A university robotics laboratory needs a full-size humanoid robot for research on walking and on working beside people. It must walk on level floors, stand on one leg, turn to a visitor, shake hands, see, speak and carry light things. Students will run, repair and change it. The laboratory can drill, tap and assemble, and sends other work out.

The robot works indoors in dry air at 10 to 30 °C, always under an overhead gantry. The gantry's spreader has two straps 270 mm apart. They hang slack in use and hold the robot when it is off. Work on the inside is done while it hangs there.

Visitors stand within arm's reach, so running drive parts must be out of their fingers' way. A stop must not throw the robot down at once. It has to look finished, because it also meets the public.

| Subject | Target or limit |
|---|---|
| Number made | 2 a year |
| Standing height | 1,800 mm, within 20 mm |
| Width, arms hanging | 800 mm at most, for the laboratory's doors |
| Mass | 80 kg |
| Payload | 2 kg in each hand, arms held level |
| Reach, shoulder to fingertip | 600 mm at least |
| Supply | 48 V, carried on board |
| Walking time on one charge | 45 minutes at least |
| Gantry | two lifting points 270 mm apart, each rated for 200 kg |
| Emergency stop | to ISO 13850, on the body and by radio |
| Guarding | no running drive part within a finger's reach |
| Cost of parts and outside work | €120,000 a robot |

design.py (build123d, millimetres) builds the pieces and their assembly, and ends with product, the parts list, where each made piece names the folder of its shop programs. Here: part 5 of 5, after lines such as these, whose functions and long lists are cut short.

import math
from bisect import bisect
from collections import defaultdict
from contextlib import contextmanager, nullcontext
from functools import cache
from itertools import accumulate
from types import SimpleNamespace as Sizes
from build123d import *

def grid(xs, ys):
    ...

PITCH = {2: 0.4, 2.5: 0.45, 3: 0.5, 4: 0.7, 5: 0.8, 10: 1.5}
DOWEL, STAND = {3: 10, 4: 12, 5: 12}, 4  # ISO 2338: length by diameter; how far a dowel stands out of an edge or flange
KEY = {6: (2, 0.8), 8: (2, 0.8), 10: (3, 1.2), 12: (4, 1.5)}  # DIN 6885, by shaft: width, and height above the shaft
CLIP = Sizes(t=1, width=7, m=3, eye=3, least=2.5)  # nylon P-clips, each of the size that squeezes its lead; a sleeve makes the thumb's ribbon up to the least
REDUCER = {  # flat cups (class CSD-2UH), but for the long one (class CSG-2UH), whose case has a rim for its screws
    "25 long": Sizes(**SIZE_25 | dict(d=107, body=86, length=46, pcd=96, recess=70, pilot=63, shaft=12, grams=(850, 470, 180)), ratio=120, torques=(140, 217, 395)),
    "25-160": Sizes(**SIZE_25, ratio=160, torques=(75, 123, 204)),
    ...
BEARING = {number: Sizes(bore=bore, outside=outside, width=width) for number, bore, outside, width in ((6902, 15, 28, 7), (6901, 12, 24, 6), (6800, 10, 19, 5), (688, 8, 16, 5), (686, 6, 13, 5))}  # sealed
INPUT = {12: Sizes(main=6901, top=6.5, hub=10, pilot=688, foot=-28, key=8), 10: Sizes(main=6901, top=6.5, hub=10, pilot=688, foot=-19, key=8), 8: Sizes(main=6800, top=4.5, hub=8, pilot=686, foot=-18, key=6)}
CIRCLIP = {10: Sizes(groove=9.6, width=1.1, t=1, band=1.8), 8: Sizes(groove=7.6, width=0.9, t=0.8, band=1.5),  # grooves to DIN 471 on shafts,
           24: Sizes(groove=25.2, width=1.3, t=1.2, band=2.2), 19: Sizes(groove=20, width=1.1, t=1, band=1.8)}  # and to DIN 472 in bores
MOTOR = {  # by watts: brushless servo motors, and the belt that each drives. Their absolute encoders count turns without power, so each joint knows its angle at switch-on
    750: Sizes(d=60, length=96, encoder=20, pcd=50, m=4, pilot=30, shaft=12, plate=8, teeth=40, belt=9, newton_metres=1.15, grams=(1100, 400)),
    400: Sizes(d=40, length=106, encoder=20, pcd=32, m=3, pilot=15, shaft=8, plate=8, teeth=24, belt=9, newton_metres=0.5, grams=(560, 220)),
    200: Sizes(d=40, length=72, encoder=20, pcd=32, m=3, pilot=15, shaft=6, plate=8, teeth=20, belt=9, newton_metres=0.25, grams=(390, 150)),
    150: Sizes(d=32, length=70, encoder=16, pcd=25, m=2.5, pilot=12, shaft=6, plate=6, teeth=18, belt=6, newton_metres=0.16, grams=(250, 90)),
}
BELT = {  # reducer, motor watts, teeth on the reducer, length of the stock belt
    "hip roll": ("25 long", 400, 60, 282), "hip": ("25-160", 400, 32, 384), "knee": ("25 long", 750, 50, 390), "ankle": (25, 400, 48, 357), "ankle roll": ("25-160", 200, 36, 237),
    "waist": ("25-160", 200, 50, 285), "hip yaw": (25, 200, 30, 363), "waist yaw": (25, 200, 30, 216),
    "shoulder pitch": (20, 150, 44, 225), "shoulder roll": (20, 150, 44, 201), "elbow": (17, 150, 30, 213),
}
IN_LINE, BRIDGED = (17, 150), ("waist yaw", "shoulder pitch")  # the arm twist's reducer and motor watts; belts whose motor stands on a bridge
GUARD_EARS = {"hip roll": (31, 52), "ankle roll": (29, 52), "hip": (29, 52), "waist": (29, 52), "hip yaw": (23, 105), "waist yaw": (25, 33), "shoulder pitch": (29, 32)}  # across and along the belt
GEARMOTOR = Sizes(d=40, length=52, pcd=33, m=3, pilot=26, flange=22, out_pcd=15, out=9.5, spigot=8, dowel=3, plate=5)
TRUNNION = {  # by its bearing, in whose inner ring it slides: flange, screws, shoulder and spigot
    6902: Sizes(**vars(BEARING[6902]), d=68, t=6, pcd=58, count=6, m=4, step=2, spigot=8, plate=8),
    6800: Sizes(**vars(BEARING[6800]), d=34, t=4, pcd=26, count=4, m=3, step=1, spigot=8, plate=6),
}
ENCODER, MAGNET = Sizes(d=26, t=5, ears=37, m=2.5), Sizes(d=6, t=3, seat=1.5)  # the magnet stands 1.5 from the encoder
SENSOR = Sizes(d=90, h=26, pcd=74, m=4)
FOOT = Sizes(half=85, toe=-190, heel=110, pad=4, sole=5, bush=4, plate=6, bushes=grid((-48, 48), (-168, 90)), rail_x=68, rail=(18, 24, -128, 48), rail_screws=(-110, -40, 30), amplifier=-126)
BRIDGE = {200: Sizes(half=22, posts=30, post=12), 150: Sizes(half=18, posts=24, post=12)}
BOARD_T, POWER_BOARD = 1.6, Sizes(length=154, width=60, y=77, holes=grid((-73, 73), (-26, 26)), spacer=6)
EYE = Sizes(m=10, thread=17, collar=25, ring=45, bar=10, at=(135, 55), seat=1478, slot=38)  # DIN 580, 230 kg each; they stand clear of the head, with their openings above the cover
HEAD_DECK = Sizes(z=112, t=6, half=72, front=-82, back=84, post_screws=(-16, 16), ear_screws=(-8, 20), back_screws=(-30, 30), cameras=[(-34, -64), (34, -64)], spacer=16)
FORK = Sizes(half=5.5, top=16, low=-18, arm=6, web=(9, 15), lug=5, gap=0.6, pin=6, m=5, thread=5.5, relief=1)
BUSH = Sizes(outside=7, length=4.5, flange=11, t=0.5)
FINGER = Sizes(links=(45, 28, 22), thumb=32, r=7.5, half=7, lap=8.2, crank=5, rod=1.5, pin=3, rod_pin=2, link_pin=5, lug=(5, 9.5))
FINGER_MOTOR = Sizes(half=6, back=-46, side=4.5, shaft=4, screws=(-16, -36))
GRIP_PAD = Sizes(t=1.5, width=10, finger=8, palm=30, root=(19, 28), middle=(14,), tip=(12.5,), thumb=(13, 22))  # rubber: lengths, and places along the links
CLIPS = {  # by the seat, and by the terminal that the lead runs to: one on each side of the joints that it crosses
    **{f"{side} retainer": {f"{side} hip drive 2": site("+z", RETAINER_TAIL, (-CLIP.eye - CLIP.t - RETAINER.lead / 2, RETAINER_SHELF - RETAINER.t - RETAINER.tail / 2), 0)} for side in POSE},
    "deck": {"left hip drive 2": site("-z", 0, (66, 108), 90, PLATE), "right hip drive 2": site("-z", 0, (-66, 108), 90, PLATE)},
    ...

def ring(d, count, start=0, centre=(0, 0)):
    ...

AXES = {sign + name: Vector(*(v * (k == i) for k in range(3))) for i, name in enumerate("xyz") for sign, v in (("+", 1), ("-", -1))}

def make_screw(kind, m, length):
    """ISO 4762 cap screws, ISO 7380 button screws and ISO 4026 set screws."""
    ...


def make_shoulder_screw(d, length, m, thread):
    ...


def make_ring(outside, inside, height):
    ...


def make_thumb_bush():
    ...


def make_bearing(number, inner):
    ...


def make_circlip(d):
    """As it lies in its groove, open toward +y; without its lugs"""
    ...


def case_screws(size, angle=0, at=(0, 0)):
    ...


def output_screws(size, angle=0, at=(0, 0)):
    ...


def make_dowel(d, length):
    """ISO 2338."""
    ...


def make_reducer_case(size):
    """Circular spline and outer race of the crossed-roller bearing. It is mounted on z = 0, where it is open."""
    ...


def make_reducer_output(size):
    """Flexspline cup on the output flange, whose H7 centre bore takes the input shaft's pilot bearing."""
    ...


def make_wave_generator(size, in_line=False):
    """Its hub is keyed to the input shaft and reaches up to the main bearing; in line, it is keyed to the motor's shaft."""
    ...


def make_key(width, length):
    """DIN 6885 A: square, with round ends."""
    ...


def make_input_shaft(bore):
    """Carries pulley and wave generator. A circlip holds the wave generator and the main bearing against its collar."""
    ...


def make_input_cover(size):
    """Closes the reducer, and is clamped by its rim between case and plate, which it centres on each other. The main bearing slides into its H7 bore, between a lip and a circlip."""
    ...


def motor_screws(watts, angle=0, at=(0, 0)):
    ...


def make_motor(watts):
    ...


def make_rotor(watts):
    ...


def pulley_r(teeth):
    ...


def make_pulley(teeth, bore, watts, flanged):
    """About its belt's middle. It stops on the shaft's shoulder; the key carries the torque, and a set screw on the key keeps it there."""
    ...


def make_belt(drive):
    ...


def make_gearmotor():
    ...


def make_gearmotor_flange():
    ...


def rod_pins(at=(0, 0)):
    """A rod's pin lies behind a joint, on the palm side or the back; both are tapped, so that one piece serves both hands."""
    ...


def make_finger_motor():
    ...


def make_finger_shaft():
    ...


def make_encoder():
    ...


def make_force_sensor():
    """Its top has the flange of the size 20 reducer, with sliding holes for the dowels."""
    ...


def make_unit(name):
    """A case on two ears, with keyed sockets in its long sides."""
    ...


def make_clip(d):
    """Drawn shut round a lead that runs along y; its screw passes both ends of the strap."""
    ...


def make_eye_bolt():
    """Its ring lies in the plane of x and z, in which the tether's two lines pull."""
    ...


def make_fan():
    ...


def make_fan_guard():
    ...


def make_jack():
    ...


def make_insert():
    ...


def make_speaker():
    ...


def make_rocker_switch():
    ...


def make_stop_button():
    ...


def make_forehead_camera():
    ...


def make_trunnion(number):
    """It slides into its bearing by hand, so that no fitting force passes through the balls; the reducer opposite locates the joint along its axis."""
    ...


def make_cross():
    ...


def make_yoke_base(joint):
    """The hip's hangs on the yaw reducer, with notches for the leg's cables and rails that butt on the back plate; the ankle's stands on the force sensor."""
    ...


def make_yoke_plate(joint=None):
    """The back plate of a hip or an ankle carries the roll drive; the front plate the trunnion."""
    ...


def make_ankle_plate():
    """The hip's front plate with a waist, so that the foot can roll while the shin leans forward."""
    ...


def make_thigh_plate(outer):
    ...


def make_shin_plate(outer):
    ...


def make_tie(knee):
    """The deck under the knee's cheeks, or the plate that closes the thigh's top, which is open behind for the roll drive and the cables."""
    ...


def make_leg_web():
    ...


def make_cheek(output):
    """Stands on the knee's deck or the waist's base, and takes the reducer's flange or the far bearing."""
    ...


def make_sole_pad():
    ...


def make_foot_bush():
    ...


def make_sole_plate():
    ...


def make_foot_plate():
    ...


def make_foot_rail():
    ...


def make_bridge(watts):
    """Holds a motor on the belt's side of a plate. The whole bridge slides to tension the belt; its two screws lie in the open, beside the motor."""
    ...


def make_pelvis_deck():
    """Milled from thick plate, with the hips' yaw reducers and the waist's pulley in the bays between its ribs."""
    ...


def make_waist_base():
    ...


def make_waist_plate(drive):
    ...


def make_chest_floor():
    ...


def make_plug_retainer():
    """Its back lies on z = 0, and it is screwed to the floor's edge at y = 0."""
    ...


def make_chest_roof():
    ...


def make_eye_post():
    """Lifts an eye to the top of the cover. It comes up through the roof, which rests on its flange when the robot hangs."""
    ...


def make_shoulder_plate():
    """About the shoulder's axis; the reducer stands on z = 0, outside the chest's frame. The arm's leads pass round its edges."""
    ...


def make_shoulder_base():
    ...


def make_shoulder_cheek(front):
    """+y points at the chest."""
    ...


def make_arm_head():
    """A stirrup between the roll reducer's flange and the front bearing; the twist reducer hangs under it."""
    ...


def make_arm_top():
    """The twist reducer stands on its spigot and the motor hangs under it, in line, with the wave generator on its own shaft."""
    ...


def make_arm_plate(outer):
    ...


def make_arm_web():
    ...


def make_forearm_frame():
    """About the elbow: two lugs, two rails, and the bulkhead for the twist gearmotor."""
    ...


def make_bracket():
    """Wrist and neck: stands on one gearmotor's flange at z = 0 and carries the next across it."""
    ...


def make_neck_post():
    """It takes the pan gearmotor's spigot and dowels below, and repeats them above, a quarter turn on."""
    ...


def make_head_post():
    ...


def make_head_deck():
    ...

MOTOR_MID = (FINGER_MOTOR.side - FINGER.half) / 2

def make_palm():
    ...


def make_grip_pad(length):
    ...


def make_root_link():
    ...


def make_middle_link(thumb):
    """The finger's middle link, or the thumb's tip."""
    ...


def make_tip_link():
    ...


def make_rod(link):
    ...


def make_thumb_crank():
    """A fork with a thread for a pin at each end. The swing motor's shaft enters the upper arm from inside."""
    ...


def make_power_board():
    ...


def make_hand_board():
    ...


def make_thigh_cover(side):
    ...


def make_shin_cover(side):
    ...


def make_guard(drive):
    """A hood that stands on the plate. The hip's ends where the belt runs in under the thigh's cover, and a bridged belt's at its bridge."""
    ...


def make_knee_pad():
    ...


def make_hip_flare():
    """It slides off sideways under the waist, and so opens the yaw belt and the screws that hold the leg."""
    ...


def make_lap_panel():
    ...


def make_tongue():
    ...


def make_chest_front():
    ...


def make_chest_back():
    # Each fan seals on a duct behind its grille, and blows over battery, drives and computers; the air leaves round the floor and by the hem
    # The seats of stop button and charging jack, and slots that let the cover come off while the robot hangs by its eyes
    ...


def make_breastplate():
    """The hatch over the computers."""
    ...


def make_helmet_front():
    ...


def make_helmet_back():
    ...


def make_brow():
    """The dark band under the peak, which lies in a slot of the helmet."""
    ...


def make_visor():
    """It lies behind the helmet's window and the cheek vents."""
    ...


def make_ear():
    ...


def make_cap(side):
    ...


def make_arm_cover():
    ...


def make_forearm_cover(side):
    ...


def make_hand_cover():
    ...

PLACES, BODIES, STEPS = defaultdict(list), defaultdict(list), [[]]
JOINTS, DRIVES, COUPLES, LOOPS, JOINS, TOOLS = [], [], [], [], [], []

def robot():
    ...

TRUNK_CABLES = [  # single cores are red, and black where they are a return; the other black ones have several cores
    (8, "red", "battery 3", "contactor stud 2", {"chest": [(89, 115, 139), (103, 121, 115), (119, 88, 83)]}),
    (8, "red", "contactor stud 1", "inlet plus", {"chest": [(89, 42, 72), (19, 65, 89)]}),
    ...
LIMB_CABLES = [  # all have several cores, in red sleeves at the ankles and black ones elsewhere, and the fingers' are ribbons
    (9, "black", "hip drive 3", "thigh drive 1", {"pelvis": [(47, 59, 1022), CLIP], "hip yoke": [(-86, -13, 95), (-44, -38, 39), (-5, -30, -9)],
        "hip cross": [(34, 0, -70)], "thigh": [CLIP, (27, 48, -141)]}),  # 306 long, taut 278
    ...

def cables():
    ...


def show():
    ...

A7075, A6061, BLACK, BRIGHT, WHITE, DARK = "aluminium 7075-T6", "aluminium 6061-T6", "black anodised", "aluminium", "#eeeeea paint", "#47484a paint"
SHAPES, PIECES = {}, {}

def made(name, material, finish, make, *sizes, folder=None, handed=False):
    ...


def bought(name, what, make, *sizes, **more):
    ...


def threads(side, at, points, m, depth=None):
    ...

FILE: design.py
def list_pieces():
    made("Cross", A7075, BLACK, make_cross)
    made("Hip base", A7075, BLACK, make_yoke_base, "hip")
    made("Yoke base", A7075, BLACK, make_yoke_base, "ankle")
    made("Hip back", A7075, BLACK, make_yoke_plate, "hip")
    made("Yoke back", A7075, BLACK, make_yoke_plate, "ankle")
    made("Hip plate", A7075, "#cfd4d0 paint", make_yoke_plate)
    made("Ankle plate", A7075, BLACK, make_ankle_plate)
    for outer, kind in ((True, "drive"), (False, "idle")):
        made(f"Thigh {kind} plate", A7075, BLACK, make_thigh_plate, outer)
        made(f"Shin {kind} plate", A7075, BLACK, make_shin_plate, outer)
        made(f"Waist {kind} plate", A7075, BLACK, make_waist_plate, outer)
        made(f"Arm {kind} plate", A6061, BLACK, make_arm_plate, outer, handed=True)
    for number in TRUNNION:
        made(f"Trunnion {number}", A7075, BRIGHT, make_trunnion, number)
    made("Eye post", A7075, BLACK, make_eye_post)
    for watts in BRIDGE:
        made(f"Motor bridge {watts} W", A6061, BLACK, make_bridge, watts)
    for name, make, *sizes in (("Flange cheek", make_cheek, True), ("Bearing cheek", make_cheek, False), ("Pelvis deck", make_pelvis_deck), ("Waist base", make_waist_base),
                               ("Root link", make_root_link), ("Middle link", make_middle_link, False), ("Thumb tip", make_middle_link, True), ("Tip link", make_tip_link), ("Thumb crank", make_thumb_crank)):
        made(name, A7075, BLACK, make, *sizes)
    for name, make, *sizes in (("Thigh tie", make_tie, False), ("Knee deck", make_tie, True), ("Leg web", make_leg_web), ("Sole plate", make_sole_plate), ("Foot plate", make_foot_plate),
                               ("Chest floor", make_chest_floor), ("Chest roof", make_chest_roof), ("Shoulder plate", make_shoulder_plate), ("Shoulder base", make_shoulder_base),
                               ("Shoulder front", make_shoulder_cheek, True), ("Shoulder back", make_shoulder_cheek, False), ("Arm head", make_arm_head), ("Arm top", make_arm_top), ("Arm web", make_arm_web),
                               ("Bracket", make_bracket), ("Neck post", make_neck_post), ("Head post", make_head_post), ("Head deck", make_head_deck)):
        made(name, A6061, BLACK, make, *sizes)
    made("Forearm frame", A6061, BLACK, make_forearm_frame, handed=True)
    made("Palm", A6061, BLACK, make_palm, handed=True)
    made("Foot rail", A6061, BRIGHT, make_foot_rail)
    for link in (0, 1):
        made(f"Finger rod {FINGER.links[link]}", "stainless steel 304", "stainless steel", make_rod, link)
    made("Sole pad", "rubber CR", "black rubber", make_sole_pad)
    made("Foot bush", "rubber CR", "black rubber", make_foot_bush)
    made("Finger pad", "rubber CR", "black rubber", make_grip_pad, GRIP_PAD.finger)
    made("Palm pad", "rubber CR", "black rubber", make_grip_pad, GRIP_PAD.palm)
    made("Power board", "FR4", "green", make_power_board)
    made("Hand board", "FR4", "green", make_hand_board)
    for name, make, *sizes in (("Thigh cover outer", make_thigh_cover, 1), ("Thigh cover inner", make_thigh_cover, -1), ("Hip flare", make_hip_flare), ("Cap front", make_cap, -1), ("Cap back", make_cap, 1), ("Arm cover", make_arm_cover)):
        made(name, "PA12", WHITE, make, *sizes, handed=True)
    for name, make, *sizes in (("Shin cover left", make_shin_cover, 1), ("Shin cover right", make_shin_cover, -1), ("Chest front", make_chest_front), ("Chest back", make_chest_back),
                               ("Helmet front", make_helmet_front), ("Helmet back", make_helmet_back), ("Forearm cover upper", make_forearm_cover, -1), ("Forearm cover lower", make_forearm_cover, 1)):
        made(name, "PA12", WHITE, make, *sizes)
    for name, make in (("Knee pad", make_knee_pad), ("Lap panel", make_lap_panel), ("Breastplate", make_breastplate)):
        made(name, "PA12", DARK, make)
    for name, make in (("Tongue", make_tongue), ("Ear", make_ear), ("Brow", make_brow), ("Hand cover", make_hand_cover)):
        made(name, "PA12", "black paint", make)
    for drive_kind in GUARD_EARS:
        made(f"Guard {drive_kind}", "PA12", "black paint", make_guard, drive_kind)
    made("Visor", "resin", "#101018 plastic", make_visor)
    for bore in INPUT:
        made(f"Input shaft {bore}", "alloy steel 42CrMo4", "blackened steel", make_input_shaft, bore)
    for size in ("25 long", 25, 20, 17):
        made(f"Input cover {size}", A7075, BRIGHT, make_input_cover, size)
    made("Plug retainer", A6061, BLACK, make_plug_retainer)

    steel = dict(material="steel", finish="blackened steel")
    for size, g in REDUCER.items():
        what = "strain wave reducer size {} {} cup {}:1, {} N m mean, {} repeated and {} momentary peak, with crossed-roller output bearing for {} N m, output seal, centre bore and keyed wave generator".format(
            str(size)[:2], "long" if g.d > g.body else "flat", g.ratio, *g.torques, g.tilt)
        bought(f"Reducer {size} case", what, make_reducer_case, size, grams=g.grams[0], threads=threads("+z", 0, case_screws(size), g.m), **steel)
        bought(f"Reducer {size} output", what, make_reducer_output, size, grams=g.grams[1], threads=threads("-z", -g.length, output_screws(size), g.out_m), material="steel", finish="steel")
        bought(f"Reducer {size} input", what, make_wave_generator, size, grams=g.grams[2], material="steel", finish="steel")
        if size == IN_LINE[0]:
            bought(f"Reducer {size} hub", what, make_wave_generator, size, True, grams=g.grams[2], material="steel", finish="steel")
    for d, length in DOWEL.items():
        bought(f"Dowel {d}x{length}", f"ISO2338 {d}x{length}", make_dowel, d, length)
    for watts, m in MOTOR.items():
        what = f"brushless servo motor 48 V {watts} W, {m.d} mm, {m.newton_metres} N m, with keyed shaft and battery-free multi-turn absolute encoder"
        bought(f"Motor {watts} W", what, make_motor, watts, grams=m.grams[0], threads=threads("+z", 0, motor_screws(watts), m.m), **steel)
        bought(f"Rotor {watts} W", what, make_rotor, watts, grams=m.grams[1], material="steel", finish="steel")
    for kind, (size, watts, teeth, length) in BELT.items():
        m = MOTOR[watts]
        bought(f"Belt {kind}", f"toothed belt HTD {length}-3M-{m.belt}", make_belt, kind, material="rubber", finish="black rubber")
        for count, bore in ((teeth, REDUCER[size].shaft), (m.teeth, m.shaft)):
            r = pulley_r(count)
            bought(f"Pulley {count} bore {bore}", f"timing pulley HTD 3M, {count} teeth, bore {bore} with keyway", make_pulley, count, bore, watts, count == m.teeth, material="aluminium", finish=BRIGHT, threads=threads("+y", r, [(0, 0)], 3, r - bore / 2))
    g, what = GEARMOTOR, "planetary servo gearmotor 48 V 20 W 150:1, flange on a ball pair, with absolute encoder at the output"
    bought("Gearmotor", what, make_gearmotor, grams=240, threads=threads("+z", 0, ring(g.pcd, 4, 45), g.m), **steel)
    bought("Gearmotor flange", what, make_gearmotor_flange, grams=50, threads=threads("+z", g.out, ring(g.out_pcd, 4, 45), g.m), material="steel", finish="steel")
    f, what = FINGER_MOTOR, "DC servo motor 9 V 3 W with planetary and bevel gearhead 250:1 and absolute angle sensor at the output"
    bought("Finger motor", what, make_finger_motor, grams=32, **steel,
           threads=threads("-z", -FINGER.half, rod_pins(), 2, 4.6) + [t for side in ("+y", "-y") for t in threads(side, AXES[side].Y * f.half, grid(f.screws, [MOTOR_MID]), 2, 4.6)])
    bought("Finger shaft", what, make_finger_shaft, grams=3, material="steel", finish="steel")
    for d, c in CIRCLIP.items():
        bought(f"Circlip {d}", f"circlip DIN 471 {d}x{c.t}" if c.groove < d else f"spiral retaining ring {d}x{c.t} for a DIN 472 groove", make_circlip, d, flexible=True, material="spring steel", finish="blackened steel")
    for width, length in sorted({(KEY[d][0], i.key) for bore, i in INPUT.items() for d in (bore, i.hub)}):
        bought(f"Key {width}x{length}", f"parallel key DIN 6885 A {width}x{width}x{length}", make_key, width, length, material="steel", finish="steel")
    bought("Thumb bush", f"flanged plain bush {FORK.pin} x {BUSH.outside} x {BUSH.length}, self-lubricating polymer", make_thumb_bush, material="acetal (POM)", finish="#3a3a3a plastic")
    for number in BEARING:
        bought(f"Bearing {number} outer", f"BEARING {number}", make_bearing, number, False)
        bought(f"Bearing {number} inner", f"BEARING {number}", make_bearing, number, True)
    for name, what, grams, finish in (
            ("Leg drive", "two-axis servo drive 48 V 20 A, 40 A peak, with CAN in and out, 12 V logic supply and safe torque off", 130, "#2b3038 paint"),
            ("Servo drive", "two-axis servo drive 48 V 10 A, 30 A peak, with CAN in and out, 12 V logic supply and safe torque off", 90, "#2b3038 paint"),
            ("Computer", "single-board computer 12 V 20 W with six terminated CAN ports, USB and a stereo speaker amplifier, in a finned case", 650, BRIGHT),
            ("Battery", "lithium-ion battery pack 48 V 700 Wh in a hard case, with protection, thermistor, charging port and 100 A fuse", 4400, "#27466e plastic"),
            ("Contactor", "DC contactor 48 V 150 A with M6 studs, precharge and two auxiliary contacts, coil 12 V", 190, "black plastic"),
            ("Converter", "DC converter 48 V to 12 V, 150 W, with fused outputs", 260, BRIGHT), ("Hand converter", "DC converter 48 V to 9 V 6 A, current limited, with CAN passed through", 35, BRIGHT),
            ("Safety relay", "two-channel safety relay 12 V with off-delay contacts, monitored reset and watchdog input", 80, "#d9c022 plastic"), ("Inertial unit", "inertial measuring unit with USB", 60, "#d8741c paint"),
            ("Brake resistor", "shunt regulator 56 V with 50 W braking resistor", 70, "brass"), ("Radio stop", "radio stop receiver with two stop contacts and a start contact", 60, "#d9c022 plastic"),
            ("Fuse holder", "blade fuse holder with a 58 V 5 A fuse", 20, "black plastic"), ("Camera", "USB camera 5 V with lens", 55, "black plastic"),
            ("Load amplifier", "six-channel strain gauge amplifier 12 V with terminated CAN", 110, BRIGHT)):
        bought(name, what, make_unit, name, grams=grams, finish=finish, material="aluminium")
    bought("Joint encoder", "magnetic absolute encoder 14 bit", make_encoder, grams=8, finish="#1d6a3c plastic", material="aluminium", threads=threads("-z", 0, ring(ENCODER.ears, 2, 90), ENCODER.m, ENCODER.t))
    bought("Encoder magnet", f"neodymium disc magnet {MAGNET.d} x {MAGNET.t}, diametrically magnetised", make_ring, MAGNET.d, 0, MAGNET.t, grams=0.6, material="steel", finish="steel")
    bought("Force sensor", "six-axis force sensor 90 mm, 2000 N, 150 N m", make_force_sensor, grams=520, material="aluminium", finish=BLACK, threads=threads("+z", SENSOR.h, output_screws(20), 5) + threads("-z", 0, ring(SENSOR.pcd, 6), SENSOR.m))
    bought("Forehead camera", "wide-angle USB camera 5 V in a 38 mm barrel", make_forehead_camera, grams=45, finish="black plastic", material="ABS")
    bought("Speaker", "speaker 36 mm 8 ohm 2 W", make_speaker, grams=20, finish="black plastic", material="ABS")
    bought("Fan", "fan 60 mm 12 V 1.5 W", make_fan, grams=45, finish="black plastic", material="PBT-GF30")
    bought("Fan guard", "finger guard for a 60 mm fan", make_fan_guard, grams=6, finish="black plastic", material="PA6")
    bought("Rocker switch", "snap-in rocker switch 48 V 6 A, 19 x 27", make_rocker_switch, grams=12, finish="black plastic", material="PA6")
    thread = {"d": 22, "pitch": 1.5}
    bought("Stop button", "latching mushroom stop button 22 mm, two opening contacts", make_stop_button, grams=40, finish="#c0281e plastic", material="PA6", threads=[{"male": True, **thread, "from": [0, 0, 0], "to": [0, 0, -20]}])
    bought("Stop button nut", "ring nut M22 x 1.5", make_ring, 29, 22, 4, grams=3, finish="black plastic", material="PA6", threads=[{"male": False, **thread, "from": [0, 0, 0], "to": [0, 0, 4]}])
    bought("Charging jack", "JACK 5.5x2.1", make_jack)
    bought("Jack nut", "ring nut M8 x 1", make_ring, 12, 8, 2, grams=1, finish="steel", material="steel", threads=[{"male": False, "d": 8, "pitch": 1, "from": [0, 0, 0], "to": [0, 0, 2]}])
    bought("Lifting eye", f"eye bolt DIN 580 M{EYE.m}", make_eye_bolt, material="steel", finish="zinc steel", threads=[{"male": True, "d": EYE.m, "pitch": PITCH[EYE.m], "from": [0, 0, 0], "to": [0, 0, -EYE.thread]}])
    for height in (POWER_BOARD.spacer, HEAD_DECK.spacer):
        bought(f"Spacer {height}", f"spacer 6 x 3.2 x {height}", make_ring, 6, 3.2, height, material="aluminium", finish=BRIGHT)
    for d in sorted({max(CLIP.least, row[0]) for row in TRUNK_CABLES + LIMB_CABLES if any(row[3] in seat for seat in CLIPS.values())}):
        bought(f"P-clip {d}", f"nylon P-clip for a {d} mm cable, {CLIP.width} wide, for an M{CLIP.m} screw", make_clip, d, material="PA6", finish="black plastic")
    bought("Insert M3x6", "INSERT M3x6", make_insert)
    for d, length, m, thread in ((5, FOOT.plate + FOOT.bush, 4, FOOT.sole), (FINGER.pin, FINGER.rod_pin, 2, 3.5), (FINGER.pin, FINGER.link_pin, 2, 3.5), (FORK.pin, FORK.pin, FORK.m, FORK.thread)):
        bought(f"Shoulder screw {d}x{length}", f"shoulder screw {d}x{length} M{m}, hexagon socket", make_shoulder_screw, d, length, m, thread, material="steel", finish="stainless steel",
               threads=[{"male": True, "d": m, "pitch": PITCH[m], "from": [0, 0, -length], "to": [0, 0, -length - thread]}])
    for name in PLACES:
        kind, _, size = name.rpartition(" M")
        if standard := {"Screw": "ISO4762", "Button screw": "ISO7380", "Set screw": "ISO4026"}.get(kind):
            m, length = (float(v) if "." in v else int(v) for v in size.split("x"))
            bought(name, f"{standard} M{size}", make_screw, standard, m, length)


def make_piece(name):
    """Any piece, by its name in the list."""
    if not SHAPES:
        list_pieces()
    return SHAPES[name]()


def copies(name):
    piece = make_piece(name)
    return [Compound.cast(piece.wrapped.Moved(at.wrapped)) for at in PLACES[name]]


if __name__ == "__main__":
    robot()
    assembly = Compound(children=[
        *copies("Cross"),  # Cross
        *copies("Hip base"),  # Hip base
        *copies("Yoke base"),  # Yoke base
        *copies("Hip back"),  # Hip back
        *copies("Yoke back"),  # Yoke back
        *copies("Hip plate"),  # Hip plate
        *copies("Ankle plate"),  # Ankle plate
        *copies("Thigh drive plate"),  # Thigh drive plate
        *copies("Shin drive plate"),  # Shin drive plate
        *copies("Waist drive plate"),  # Waist drive plate
        *copies("Arm drive plate left"),  # Arm drive plate left
        *copies("Arm drive plate right"),  # Arm drive plate right
        *copies("Thigh idle plate"),  # Thigh idle plate
        *copies("Shin idle plate"),  # Shin idle plate
        *copies("Waist idle plate"),  # Waist idle plate
        *copies("Arm idle plate left"),  # Arm idle plate left
        *copies("Arm idle plate right"),  # Arm idle plate right
        *copies("Trunnion 6902"),  # Trunnion 6902
        *copies("Trunnion 6800"),  # Trunnion 6800
        *copies("Eye post"),  # Eye post
        *copies("Motor bridge 200 W"),  # Motor bridge 200 W
        *copies("Motor bridge 150 W"),  # Motor bridge 150 W
        *copies("Flange cheek"),  # Flange cheek
        *copies("Bearing cheek"),  # Bearing cheek
        *copies("Pelvis deck"),  # Pelvis deck
        *copies("Waist base"),  # Waist base
        *copies("Root link"),  # Root link
        *copies("Middle link"),  # Middle link
        *copies("Thumb tip"),  # Thumb tip
        *copies("Tip link"),  # Tip link
        *copies("Thumb crank"),  # Thumb crank
        *copies("Thigh tie"),  # Thigh tie
        *copies("Knee deck"),  # Knee deck
        *copies("Leg web"),  # Leg web
        *copies("Sole plate"),  # Sole plate
        *copies("Foot plate"),  # Foot plate
        *copies("Chest floor"),  # Chest floor
        *copies("Chest roof"),  # Chest roof
        *copies("Shoulder plate"),  # Shoulder plate
        *copies("Shoulder base"),  # Shoulder base
        *copies("Shoulder front"),  # Shoulder front
        *copies("Shoulder back"),  # Shoulder back
        *copies("Arm head"),  # Arm head
        *copies("Arm top"),  # Arm top
        *copies("Arm web"),  # Arm web
        *copies("Bracket"),  # Bracket
        *copies("Neck post"),  # Neck post
        *copies("Head post"),  # Head post
        *copies("Head deck"),  # Head deck
        *copies("Forearm frame left"),  # Forearm frame left
        *copies("Forearm frame right"),  # Forearm frame right
        *copies("Palm left"),  # Palm left
        *copies("Palm right"),  # Palm right
        *copies("Foot rail"),  # Foot rail
        *copies("Finger rod 45"),  # Finger rod 45
        *copies("Finger rod 28"),  # Finger rod 28
        *copies("Sole pad"),  # Sole pad
        *copies("Foot bush"),  # Foot bush
        *copies("Finger pad"),  # Finger pad
        *copies("Palm pad"),  # Palm pad
        *copies("Power board"),  # Power board
        *copies("Hand board"),  # Hand board
        *copies("Thigh cover outer left"),  # Thigh cover outer left
        *copies("Thigh cover outer right"),  # Thigh cover outer right
        *copies("Thigh cover inner left"),  # Thigh cover inner left
        *copies("Thigh cover inner right"),  # Thigh cover inner right
        *copies("Hip flare left"),  # Hip flare left
        *copies("Hip flare right"),  # Hip flare right
        *copies("Cap front left"),  # Cap front left
        *copies("Cap front right"),  # Cap front right
        *copies("Cap back left"),  # Cap back left
        *copies("Cap back right"),  # Cap back right
        *copies("Arm cover left"),  # Arm cover left
        *copies("Arm cover right"),  # Arm cover right
        *copies("Shin cover left"),  # Shin cover left
        *copies("Shin cover right"),  # Shin cover right
        *copies("Chest front"),  # Chest front
        *copies("Chest back"),  # Chest back
        *copies("Helmet front"),  # Helmet front
        *copies("Helmet back"),  # Helmet back
        *copies("Forearm cover upper"),  # Forearm cover upper
        *copies("Forearm cover lower"),  # Forearm cover lower
        *copies("Knee pad"),  # Knee pad
        *copies("Lap panel"),  # Lap panel
        *copies("Breastplate"),  # Breastplate
        *copies("Tongue"),  # Tongue
        *copies("Ear"),  # Ear
        *copies("Brow"),  # Brow
        *copies("Hand cover"),  # Hand cover
        *copies("Guard hip roll"),  # Guard hip roll
        *copies("Guard ankle roll"),  # Guard ankle roll
        *copies("Guard hip"),  # Guard hip
        *copies("Guard waist"),  # Guard waist
        *copies("Guard hip yaw"),  # Guard hip yaw
        *copies("Guard waist yaw"),  # Guard waist yaw
        *copies("Guard shoulder pitch"),  # Guard shoulder pitch
        *copies("Visor"),  # Visor
        *copies("Input shaft 12"),  # Input shaft 12
        *copies("Input shaft 10"),  # Input shaft 10
        *copies("Input shaft 8"),  # Input shaft 8
        *copies("Input cover 25 long"),  # Input cover 25 long
        *copies("Input cover 25"),  # Input cover 25
        *copies("Input cover 20"),  # Input cover 20
        *copies("Input cover 17"),  # Input cover 17
        *copies("Plug retainer"),  # Plug retainer
        *copies("Reducer 25 long case"),  # Reducer 25 long case
        *copies("Reducer 25 long output"),  # Reducer 25 long output
        *copies("Reducer 25 long input"),  # Reducer 25 long input
        *copies("Reducer 25-160 case"),  # Reducer 25-160 case
        *copies("Reducer 25-160 output"),  # Reducer 25-160 output
        *copies("Reducer 25-160 input"),  # Reducer 25-160 input
        *copies("Reducer 25 case"),  # Reducer 25 case
        *copies("Reducer 25 output"),  # Reducer 25 output
        *copies("Reducer 25 input"),  # Reducer 25 input
        *copies("Reducer 20 case"),  # Reducer 20 case
        *copies("Reducer 20 output"),  # Reducer 20 output
        *copies("Reducer 20 input"),  # Reducer 20 input
        *copies("Reducer 17 case"),  # Reducer 17 case
        *copies("Reducer 17 output"),  # Reducer 17 output
        *copies("Reducer 17 input"),  # Reducer 17 input
        *copies("Reducer 17 hub"),  # Reducer 17 hub
        *copies("Dowel 3x10"),  # Dowel 3x10
        *copies("Dowel 4x12"),  # Dowel 4x12
        *copies("Dowel 5x12"),  # Dowel 5x12
        *copies("Motor 750 W"),  # Motor 750 W
        *copies("Rotor 750 W"),  # Rotor 750 W
        *copies("Motor 400 W"),  # Motor 400 W
        *copies("Rotor 400 W"),  # Rotor 400 W
        *copies("Motor 200 W"),  # Motor 200 W
        *copies("Rotor 200 W"),  # Rotor 200 W
        *copies("Motor 150 W"),  # Motor 150 W
        *copies("Rotor 150 W"),  # Rotor 150 W
        *copies("Belt hip roll"),  # Belt hip roll
        *copies("Pulley 60 bore 12"),  # Pulley 60 bore 12
        *copies("Pulley 24 bore 8"),  # Pulley 24 bore 8
        *copies("Belt hip"),  # Belt hip
        *copies("Pulley 32 bore 10"),  # Pulley 32 bore 10
        *copies("Belt knee"),  # Belt knee
        *copies("Pulley 50 bore 12"),  # Pulley 50 bore 12
        *copies("Pulley 40 bore 12"),  # Pulley 40 bore 12
        *copies("Belt ankle"),  # Belt ankle
        *copies("Pulley 48 bore 10"),  # Pulley 48 bore 10
        *copies("Belt ankle roll"),  # Belt ankle roll
        *copies("Pulley 36 bore 10"),  # Pulley 36 bore 10
        *copies("Pulley 20 bore 6"),  # Pulley 20 bore 6
        *copies("Belt waist"),  # Belt waist
        *copies("Pulley 50 bore 10"),  # Pulley 50 bore 10
        *copies("Belt hip yaw"),  # Belt hip yaw
        *copies("Pulley 30 bore 10"),  # Pulley 30 bore 10
        *copies("Belt waist yaw"),  # Belt waist yaw
        *copies("Belt shoulder pitch"),  # Belt shoulder pitch
        *copies("Pulley 44 bore 8"),  # Pulley 44 bore 8
        *copies("Pulley 18 bore 6"),  # Pulley 18 bore 6
        *copies("Belt shoulder roll"),  # Belt shoulder roll
        *copies("Belt elbow"),  # Belt elbow
        *copies("Pulley 30 bore 8"),  # Pulley 30 bore 8
        *copies("Gearmotor"),  # Gearmotor
        *copies("Gearmotor flange"),  # Gearmotor flange
        *copies("Finger motor"),  # Finger motor
        *copies("Finger shaft"),  # Finger shaft
        *copies("Circlip 10"),  # Circlip 10
        *copies("Circlip 8"),  # Circlip 8
        *copies("Circlip 24"),  # Circlip 24
        *copies("Circlip 19"),  # Circlip 19
        *copies("Key 2x6"),  # Key 2x6
        *copies("Key 3x8"),  # Key 3x8
        *copies("Key 4x8"),  # Key 4x8
        *copies("Thumb bush"),  # Thumb bush
        *copies("Bearing 6902 outer"),  # Bearing 6902 outer
        *copies("Bearing 6902 inner"),  # Bearing 6902 inner
        *copies("Bearing 6901 outer"),  # Bearing 6901 outer
        *copies("Bearing 6901 inner"),  # Bearing 6901 inner
        *copies("Bearing 6800 outer"),  # Bearing 6800 outer
        *copies("Bearing 6800 inner"),  # Bearing 6800 inner
        *copies("Bearing 688 outer"),  # Bearing 688 outer
        *copies("Bearing 688 inner"),  # Bearing 688 inner
        *copies("Bearing 686 outer"),  # Bearing 686 outer
        *copies("Bearing 686 inner"),  # Bearing 686 inner
        *copies("Leg drive"),  # Leg drive
        *copies("Servo drive"),  # Servo drive
        *copies("Computer"),  # Computer
        *copies("Battery"),  # Battery
        *copies("Contactor"),  # Contactor
        *copies("Converter"),  # Converter
        *copies("Hand converter"),  # Hand converter
        *copies("Safety relay"),  # Safety relay
        *copies("Inertial unit"),  # Inertial unit
        *copies("Brake resistor"),  # Brake resistor
        *copies("Radio stop"),  # Radio stop
        *copies("Fuse holder"),  # Fuse holder
        *copies("Camera"),  # Camera
        *copies("Load amplifier"),  # Load amplifier
        *copies("Joint encoder"),  # Joint encoder
        *copies("Encoder magnet"),  # Encoder magnet
        *copies("Force sensor"),  # Force sensor
        *copies("Forehead camera"),  # Forehead camera
        *copies("Speaker"),  # Speaker
        *copies("Fan"),  # Fan
        *copies("Fan guard"),  # Fan guard
        *copies("Rocker switch"),  # Rocker switch
        *copies("Stop button"),  # Stop button
        *copies("Stop button nut"),  # Stop button nut
        *copies("Charging jack"),  # Charging jack
        *copies("Jack nut"),  # Jack nut
        *copies("Lifting eye"),  # Lifting eye
        *copies("Spacer 6"),  # Spacer 6
        *copies("Spacer 16"),  # Spacer 16
        *copies("P-clip 2.5"),  # P-clip 2.5
        *copies("P-clip 3"),  # P-clip 3
        *copies("P-clip 3.5"),  # P-clip 3.5
        *copies("P-clip 4"),  # P-clip 4
        *copies("P-clip 4.5"),  # P-clip 4.5
        *copies("P-clip 5"),  # P-clip 5
        *copies("P-clip 6.5"),  # P-clip 6.5
        *copies("P-clip 9"),  # P-clip 9
        *copies("Insert M3x6"),  # Insert M3x6
        *copies("Shoulder screw 5x10"),  # Shoulder screw 5x10
        *copies("Shoulder screw 3x2"),  # Shoulder screw 3x2
        *copies("Shoulder screw 3x5"),  # Shoulder screw 3x5
        *copies("Shoulder screw 6x6"),  # Shoulder screw 6x6
        *copies("Screw M3x10"),  # Screw M3x10
        *copies("Screw M5x16"),  # Screw M5x16
        *copies("Screw M2.5x12"),  # Screw M2.5x12
        *copies("Button screw M3x8"),  # Button screw M3x8
        *copies("Set screw M3x3"),  # Set screw M3x3
        *copies("Screw M4x14"),  # Screw M4x14
        *copies("Screw M4x10"),  # Screw M4x10
        *copies("Screw M3x8"),  # Screw M3x8
        *copies("Screw M4x16"),  # Screw M4x16
        *copies("Screw M5x20"),  # Screw M5x20
        *copies("Button screw M4x14"),  # Button screw M4x14
        *copies("Button screw M3x10"),  # Button screw M3x10
        *copies("Button screw M4x12"),  # Button screw M4x12
        *copies("Screw M3x16"),  # Screw M3x16
        *copies("Screw M4x12"),  # Screw M4x12
        *copies("Screw M5x14"),  # Screw M5x14
        *copies("Screw M4x30"),  # Screw M4x30
        *copies("Screw M2.5x8"),  # Screw M2.5x8
        *copies("Set screw M2x4"),  # Set screw M2x4
        *copies("Screw M2x8"),  # Screw M2x8
        *copies("Screw M2.5x6"),  # Screw M2.5x6
        *copies("Button screw M3x6"),  # Button screw M3x6
        *copies("Screw M3x12"),  # Screw M3x12
        *copies("Screw M3x35"),  # Screw M3x35
        *copies("Screw M4x25"),  # Screw M4x25
        *copies("Screw M3x55"),  # Screw M3x55
        *copies("Screw M3x25"),  # Screw M3x25
        *copies("Screw M3x50"),  # Screw M3x50
        *copies("Button screw M3x25"),  # Button screw M3x25
    ])
    product = {
        "name": "Full-size humanoid robot",
        "yearly": 2,
        "pieces": PIECES,
        "bodies": {"pelvis": BODIES["pelvis"], **BODIES},
        "joins": JOINS,
        "joints": JOINTS,
        "loops": LOOPS,
        "couples": COUPLES,
        "drives": DRIVES,
        "tools": TOOLS,
        # No joint has a brake, as in such laboratory bipeds: it works under a slack tether, and hangs from it when the drives are off. Two straps rise upright, clear of
        # the head, from the eyes to a spreader of their width. Each eye bears 230 kg, five times its share of the weight.
        "balances": True,
        # 48 V drive rail: battery (700 Wh, 100 A fuse) > contactor (150 A, precharge) > power board > battery, in 16 mm2; about 15 A in a walk, and 90 A for a moment.
        #   Seven fused branches: legs 40 A (XT60, 2 x 6 mm2), arms and waist 10 A (XT30, 2 x 1 mm2), neck 5 A and brake resistor 7.5 A (2 x 0.75 mm2).
        #   A catching step, with knee, hip pitch and ankle pitch at peak torque and full speed together, draws 60 A in one leg for a quarter of a second, which its fuse bears.
        #   A diode across each leg's fuse lets the leg brake into the rail even when the fuse has opened.
        #   Each limb's cable runs from drive to drive, with the power pair, 12 V, the torque-off line and a CAN pair:
        #   each leg (20 A an axis, 40 A peak): hip drive (yaw and roll motors, roll encoder) > thigh drive (hip pitch and knee motors and encoders)
        #             > shin drive (both ankle motors and encoders) > load amplifier (force sensor)
        #   each arm (10 A an axis, 30 A peak): shoulder drive (pitch and roll motors) > arm drive (twist and elbow motors) > forearm drive (twist and wrist gearmotors)
        #             > hand converter > hand board
        #   waist drive: yaw and pitch motors, pitch encoder. Neck drive: pan and tilt gearmotors.
        #   Motors, rated and at the joints' peaks: 750 W 17.5 and 28 A (lead 7.5 across, 3 x 2.5 mm2), 400 W 9 and 18 A and 200 W 4.5 and 13.5 A (6.5 across, 3 x 1.5 mm2),
        #   150 W 3 and 5 A (4.5 across, 3 x 0.5 mm2), 20 W 0.7 and 1 A. Each motor's absolute encoder has its own screened cores in that lead.
        # Six CAN buses at 1 Mbit/s, one for each limb, waist and neck: each is one line without stubs, from a terminated port of the motion computer to a terminator in its
        #   last unit. The fullest, a leg's, has three drives and the amplifier: 11 frames or 1.4 kbit a cycle, so 70% load at 500 Hz.
        # 12 V logic rail, 9 A: battery > 5 A fuse > rocker switch > converter, and a black lead back to the battery. An auxiliary contact of the contactor bridges the switch,
        #   so a knock on it can't stop the computers while the drives are live. The converter feeds both computers, both fans and the safety relay, and on a lead of
        #   its own (2 x 1.5 mm2, JST VH, 10 A) the power board, for the logic of drives, encoders and amplifiers: 4.4 A at most, which stays on in a stop. Each limb has
        #   its own fuse there: 1.6 A for a leg or an arm, 0.8 A for waist and neck, on contacts for 2 A. The relay's torque-off line has a plug of its own.
        #   The motion computer has the inertial unit and, on its amplifier, the speakers; the vision computer the three cameras (5 V, 0.3 A each, by USB).
        # 9 V hand rails, 6 A each: hand converter > hand board, whose three dual bridges hold each of six finger motors to 0.83 A, 5 A in all (0.35 A rated, 0.77 A at the peak torque).
        # Stop circuit, 12 V in two channels: stop button and radio stop > safety relay, which also watches the motion computer. At a stop the computer halts the gait and crouches
        #   into the tether; 2 s later the relay takes the torque off every drive and drops the contactor, whatever the computer does. It stays off until the button is
        #   released and the radio's start key is pressed, and only if the contactor's other auxiliary contact shows it open.
        # Charging, 54.6 V 3 A: jack on the back > the battery's charging port, behind its protection.
        "cables": cables(),
        "order": STEPS[0],
        "show": show(),
        "spec": {"grams": 80000, "size": [None, None, 1800], "volts": 48},
    }
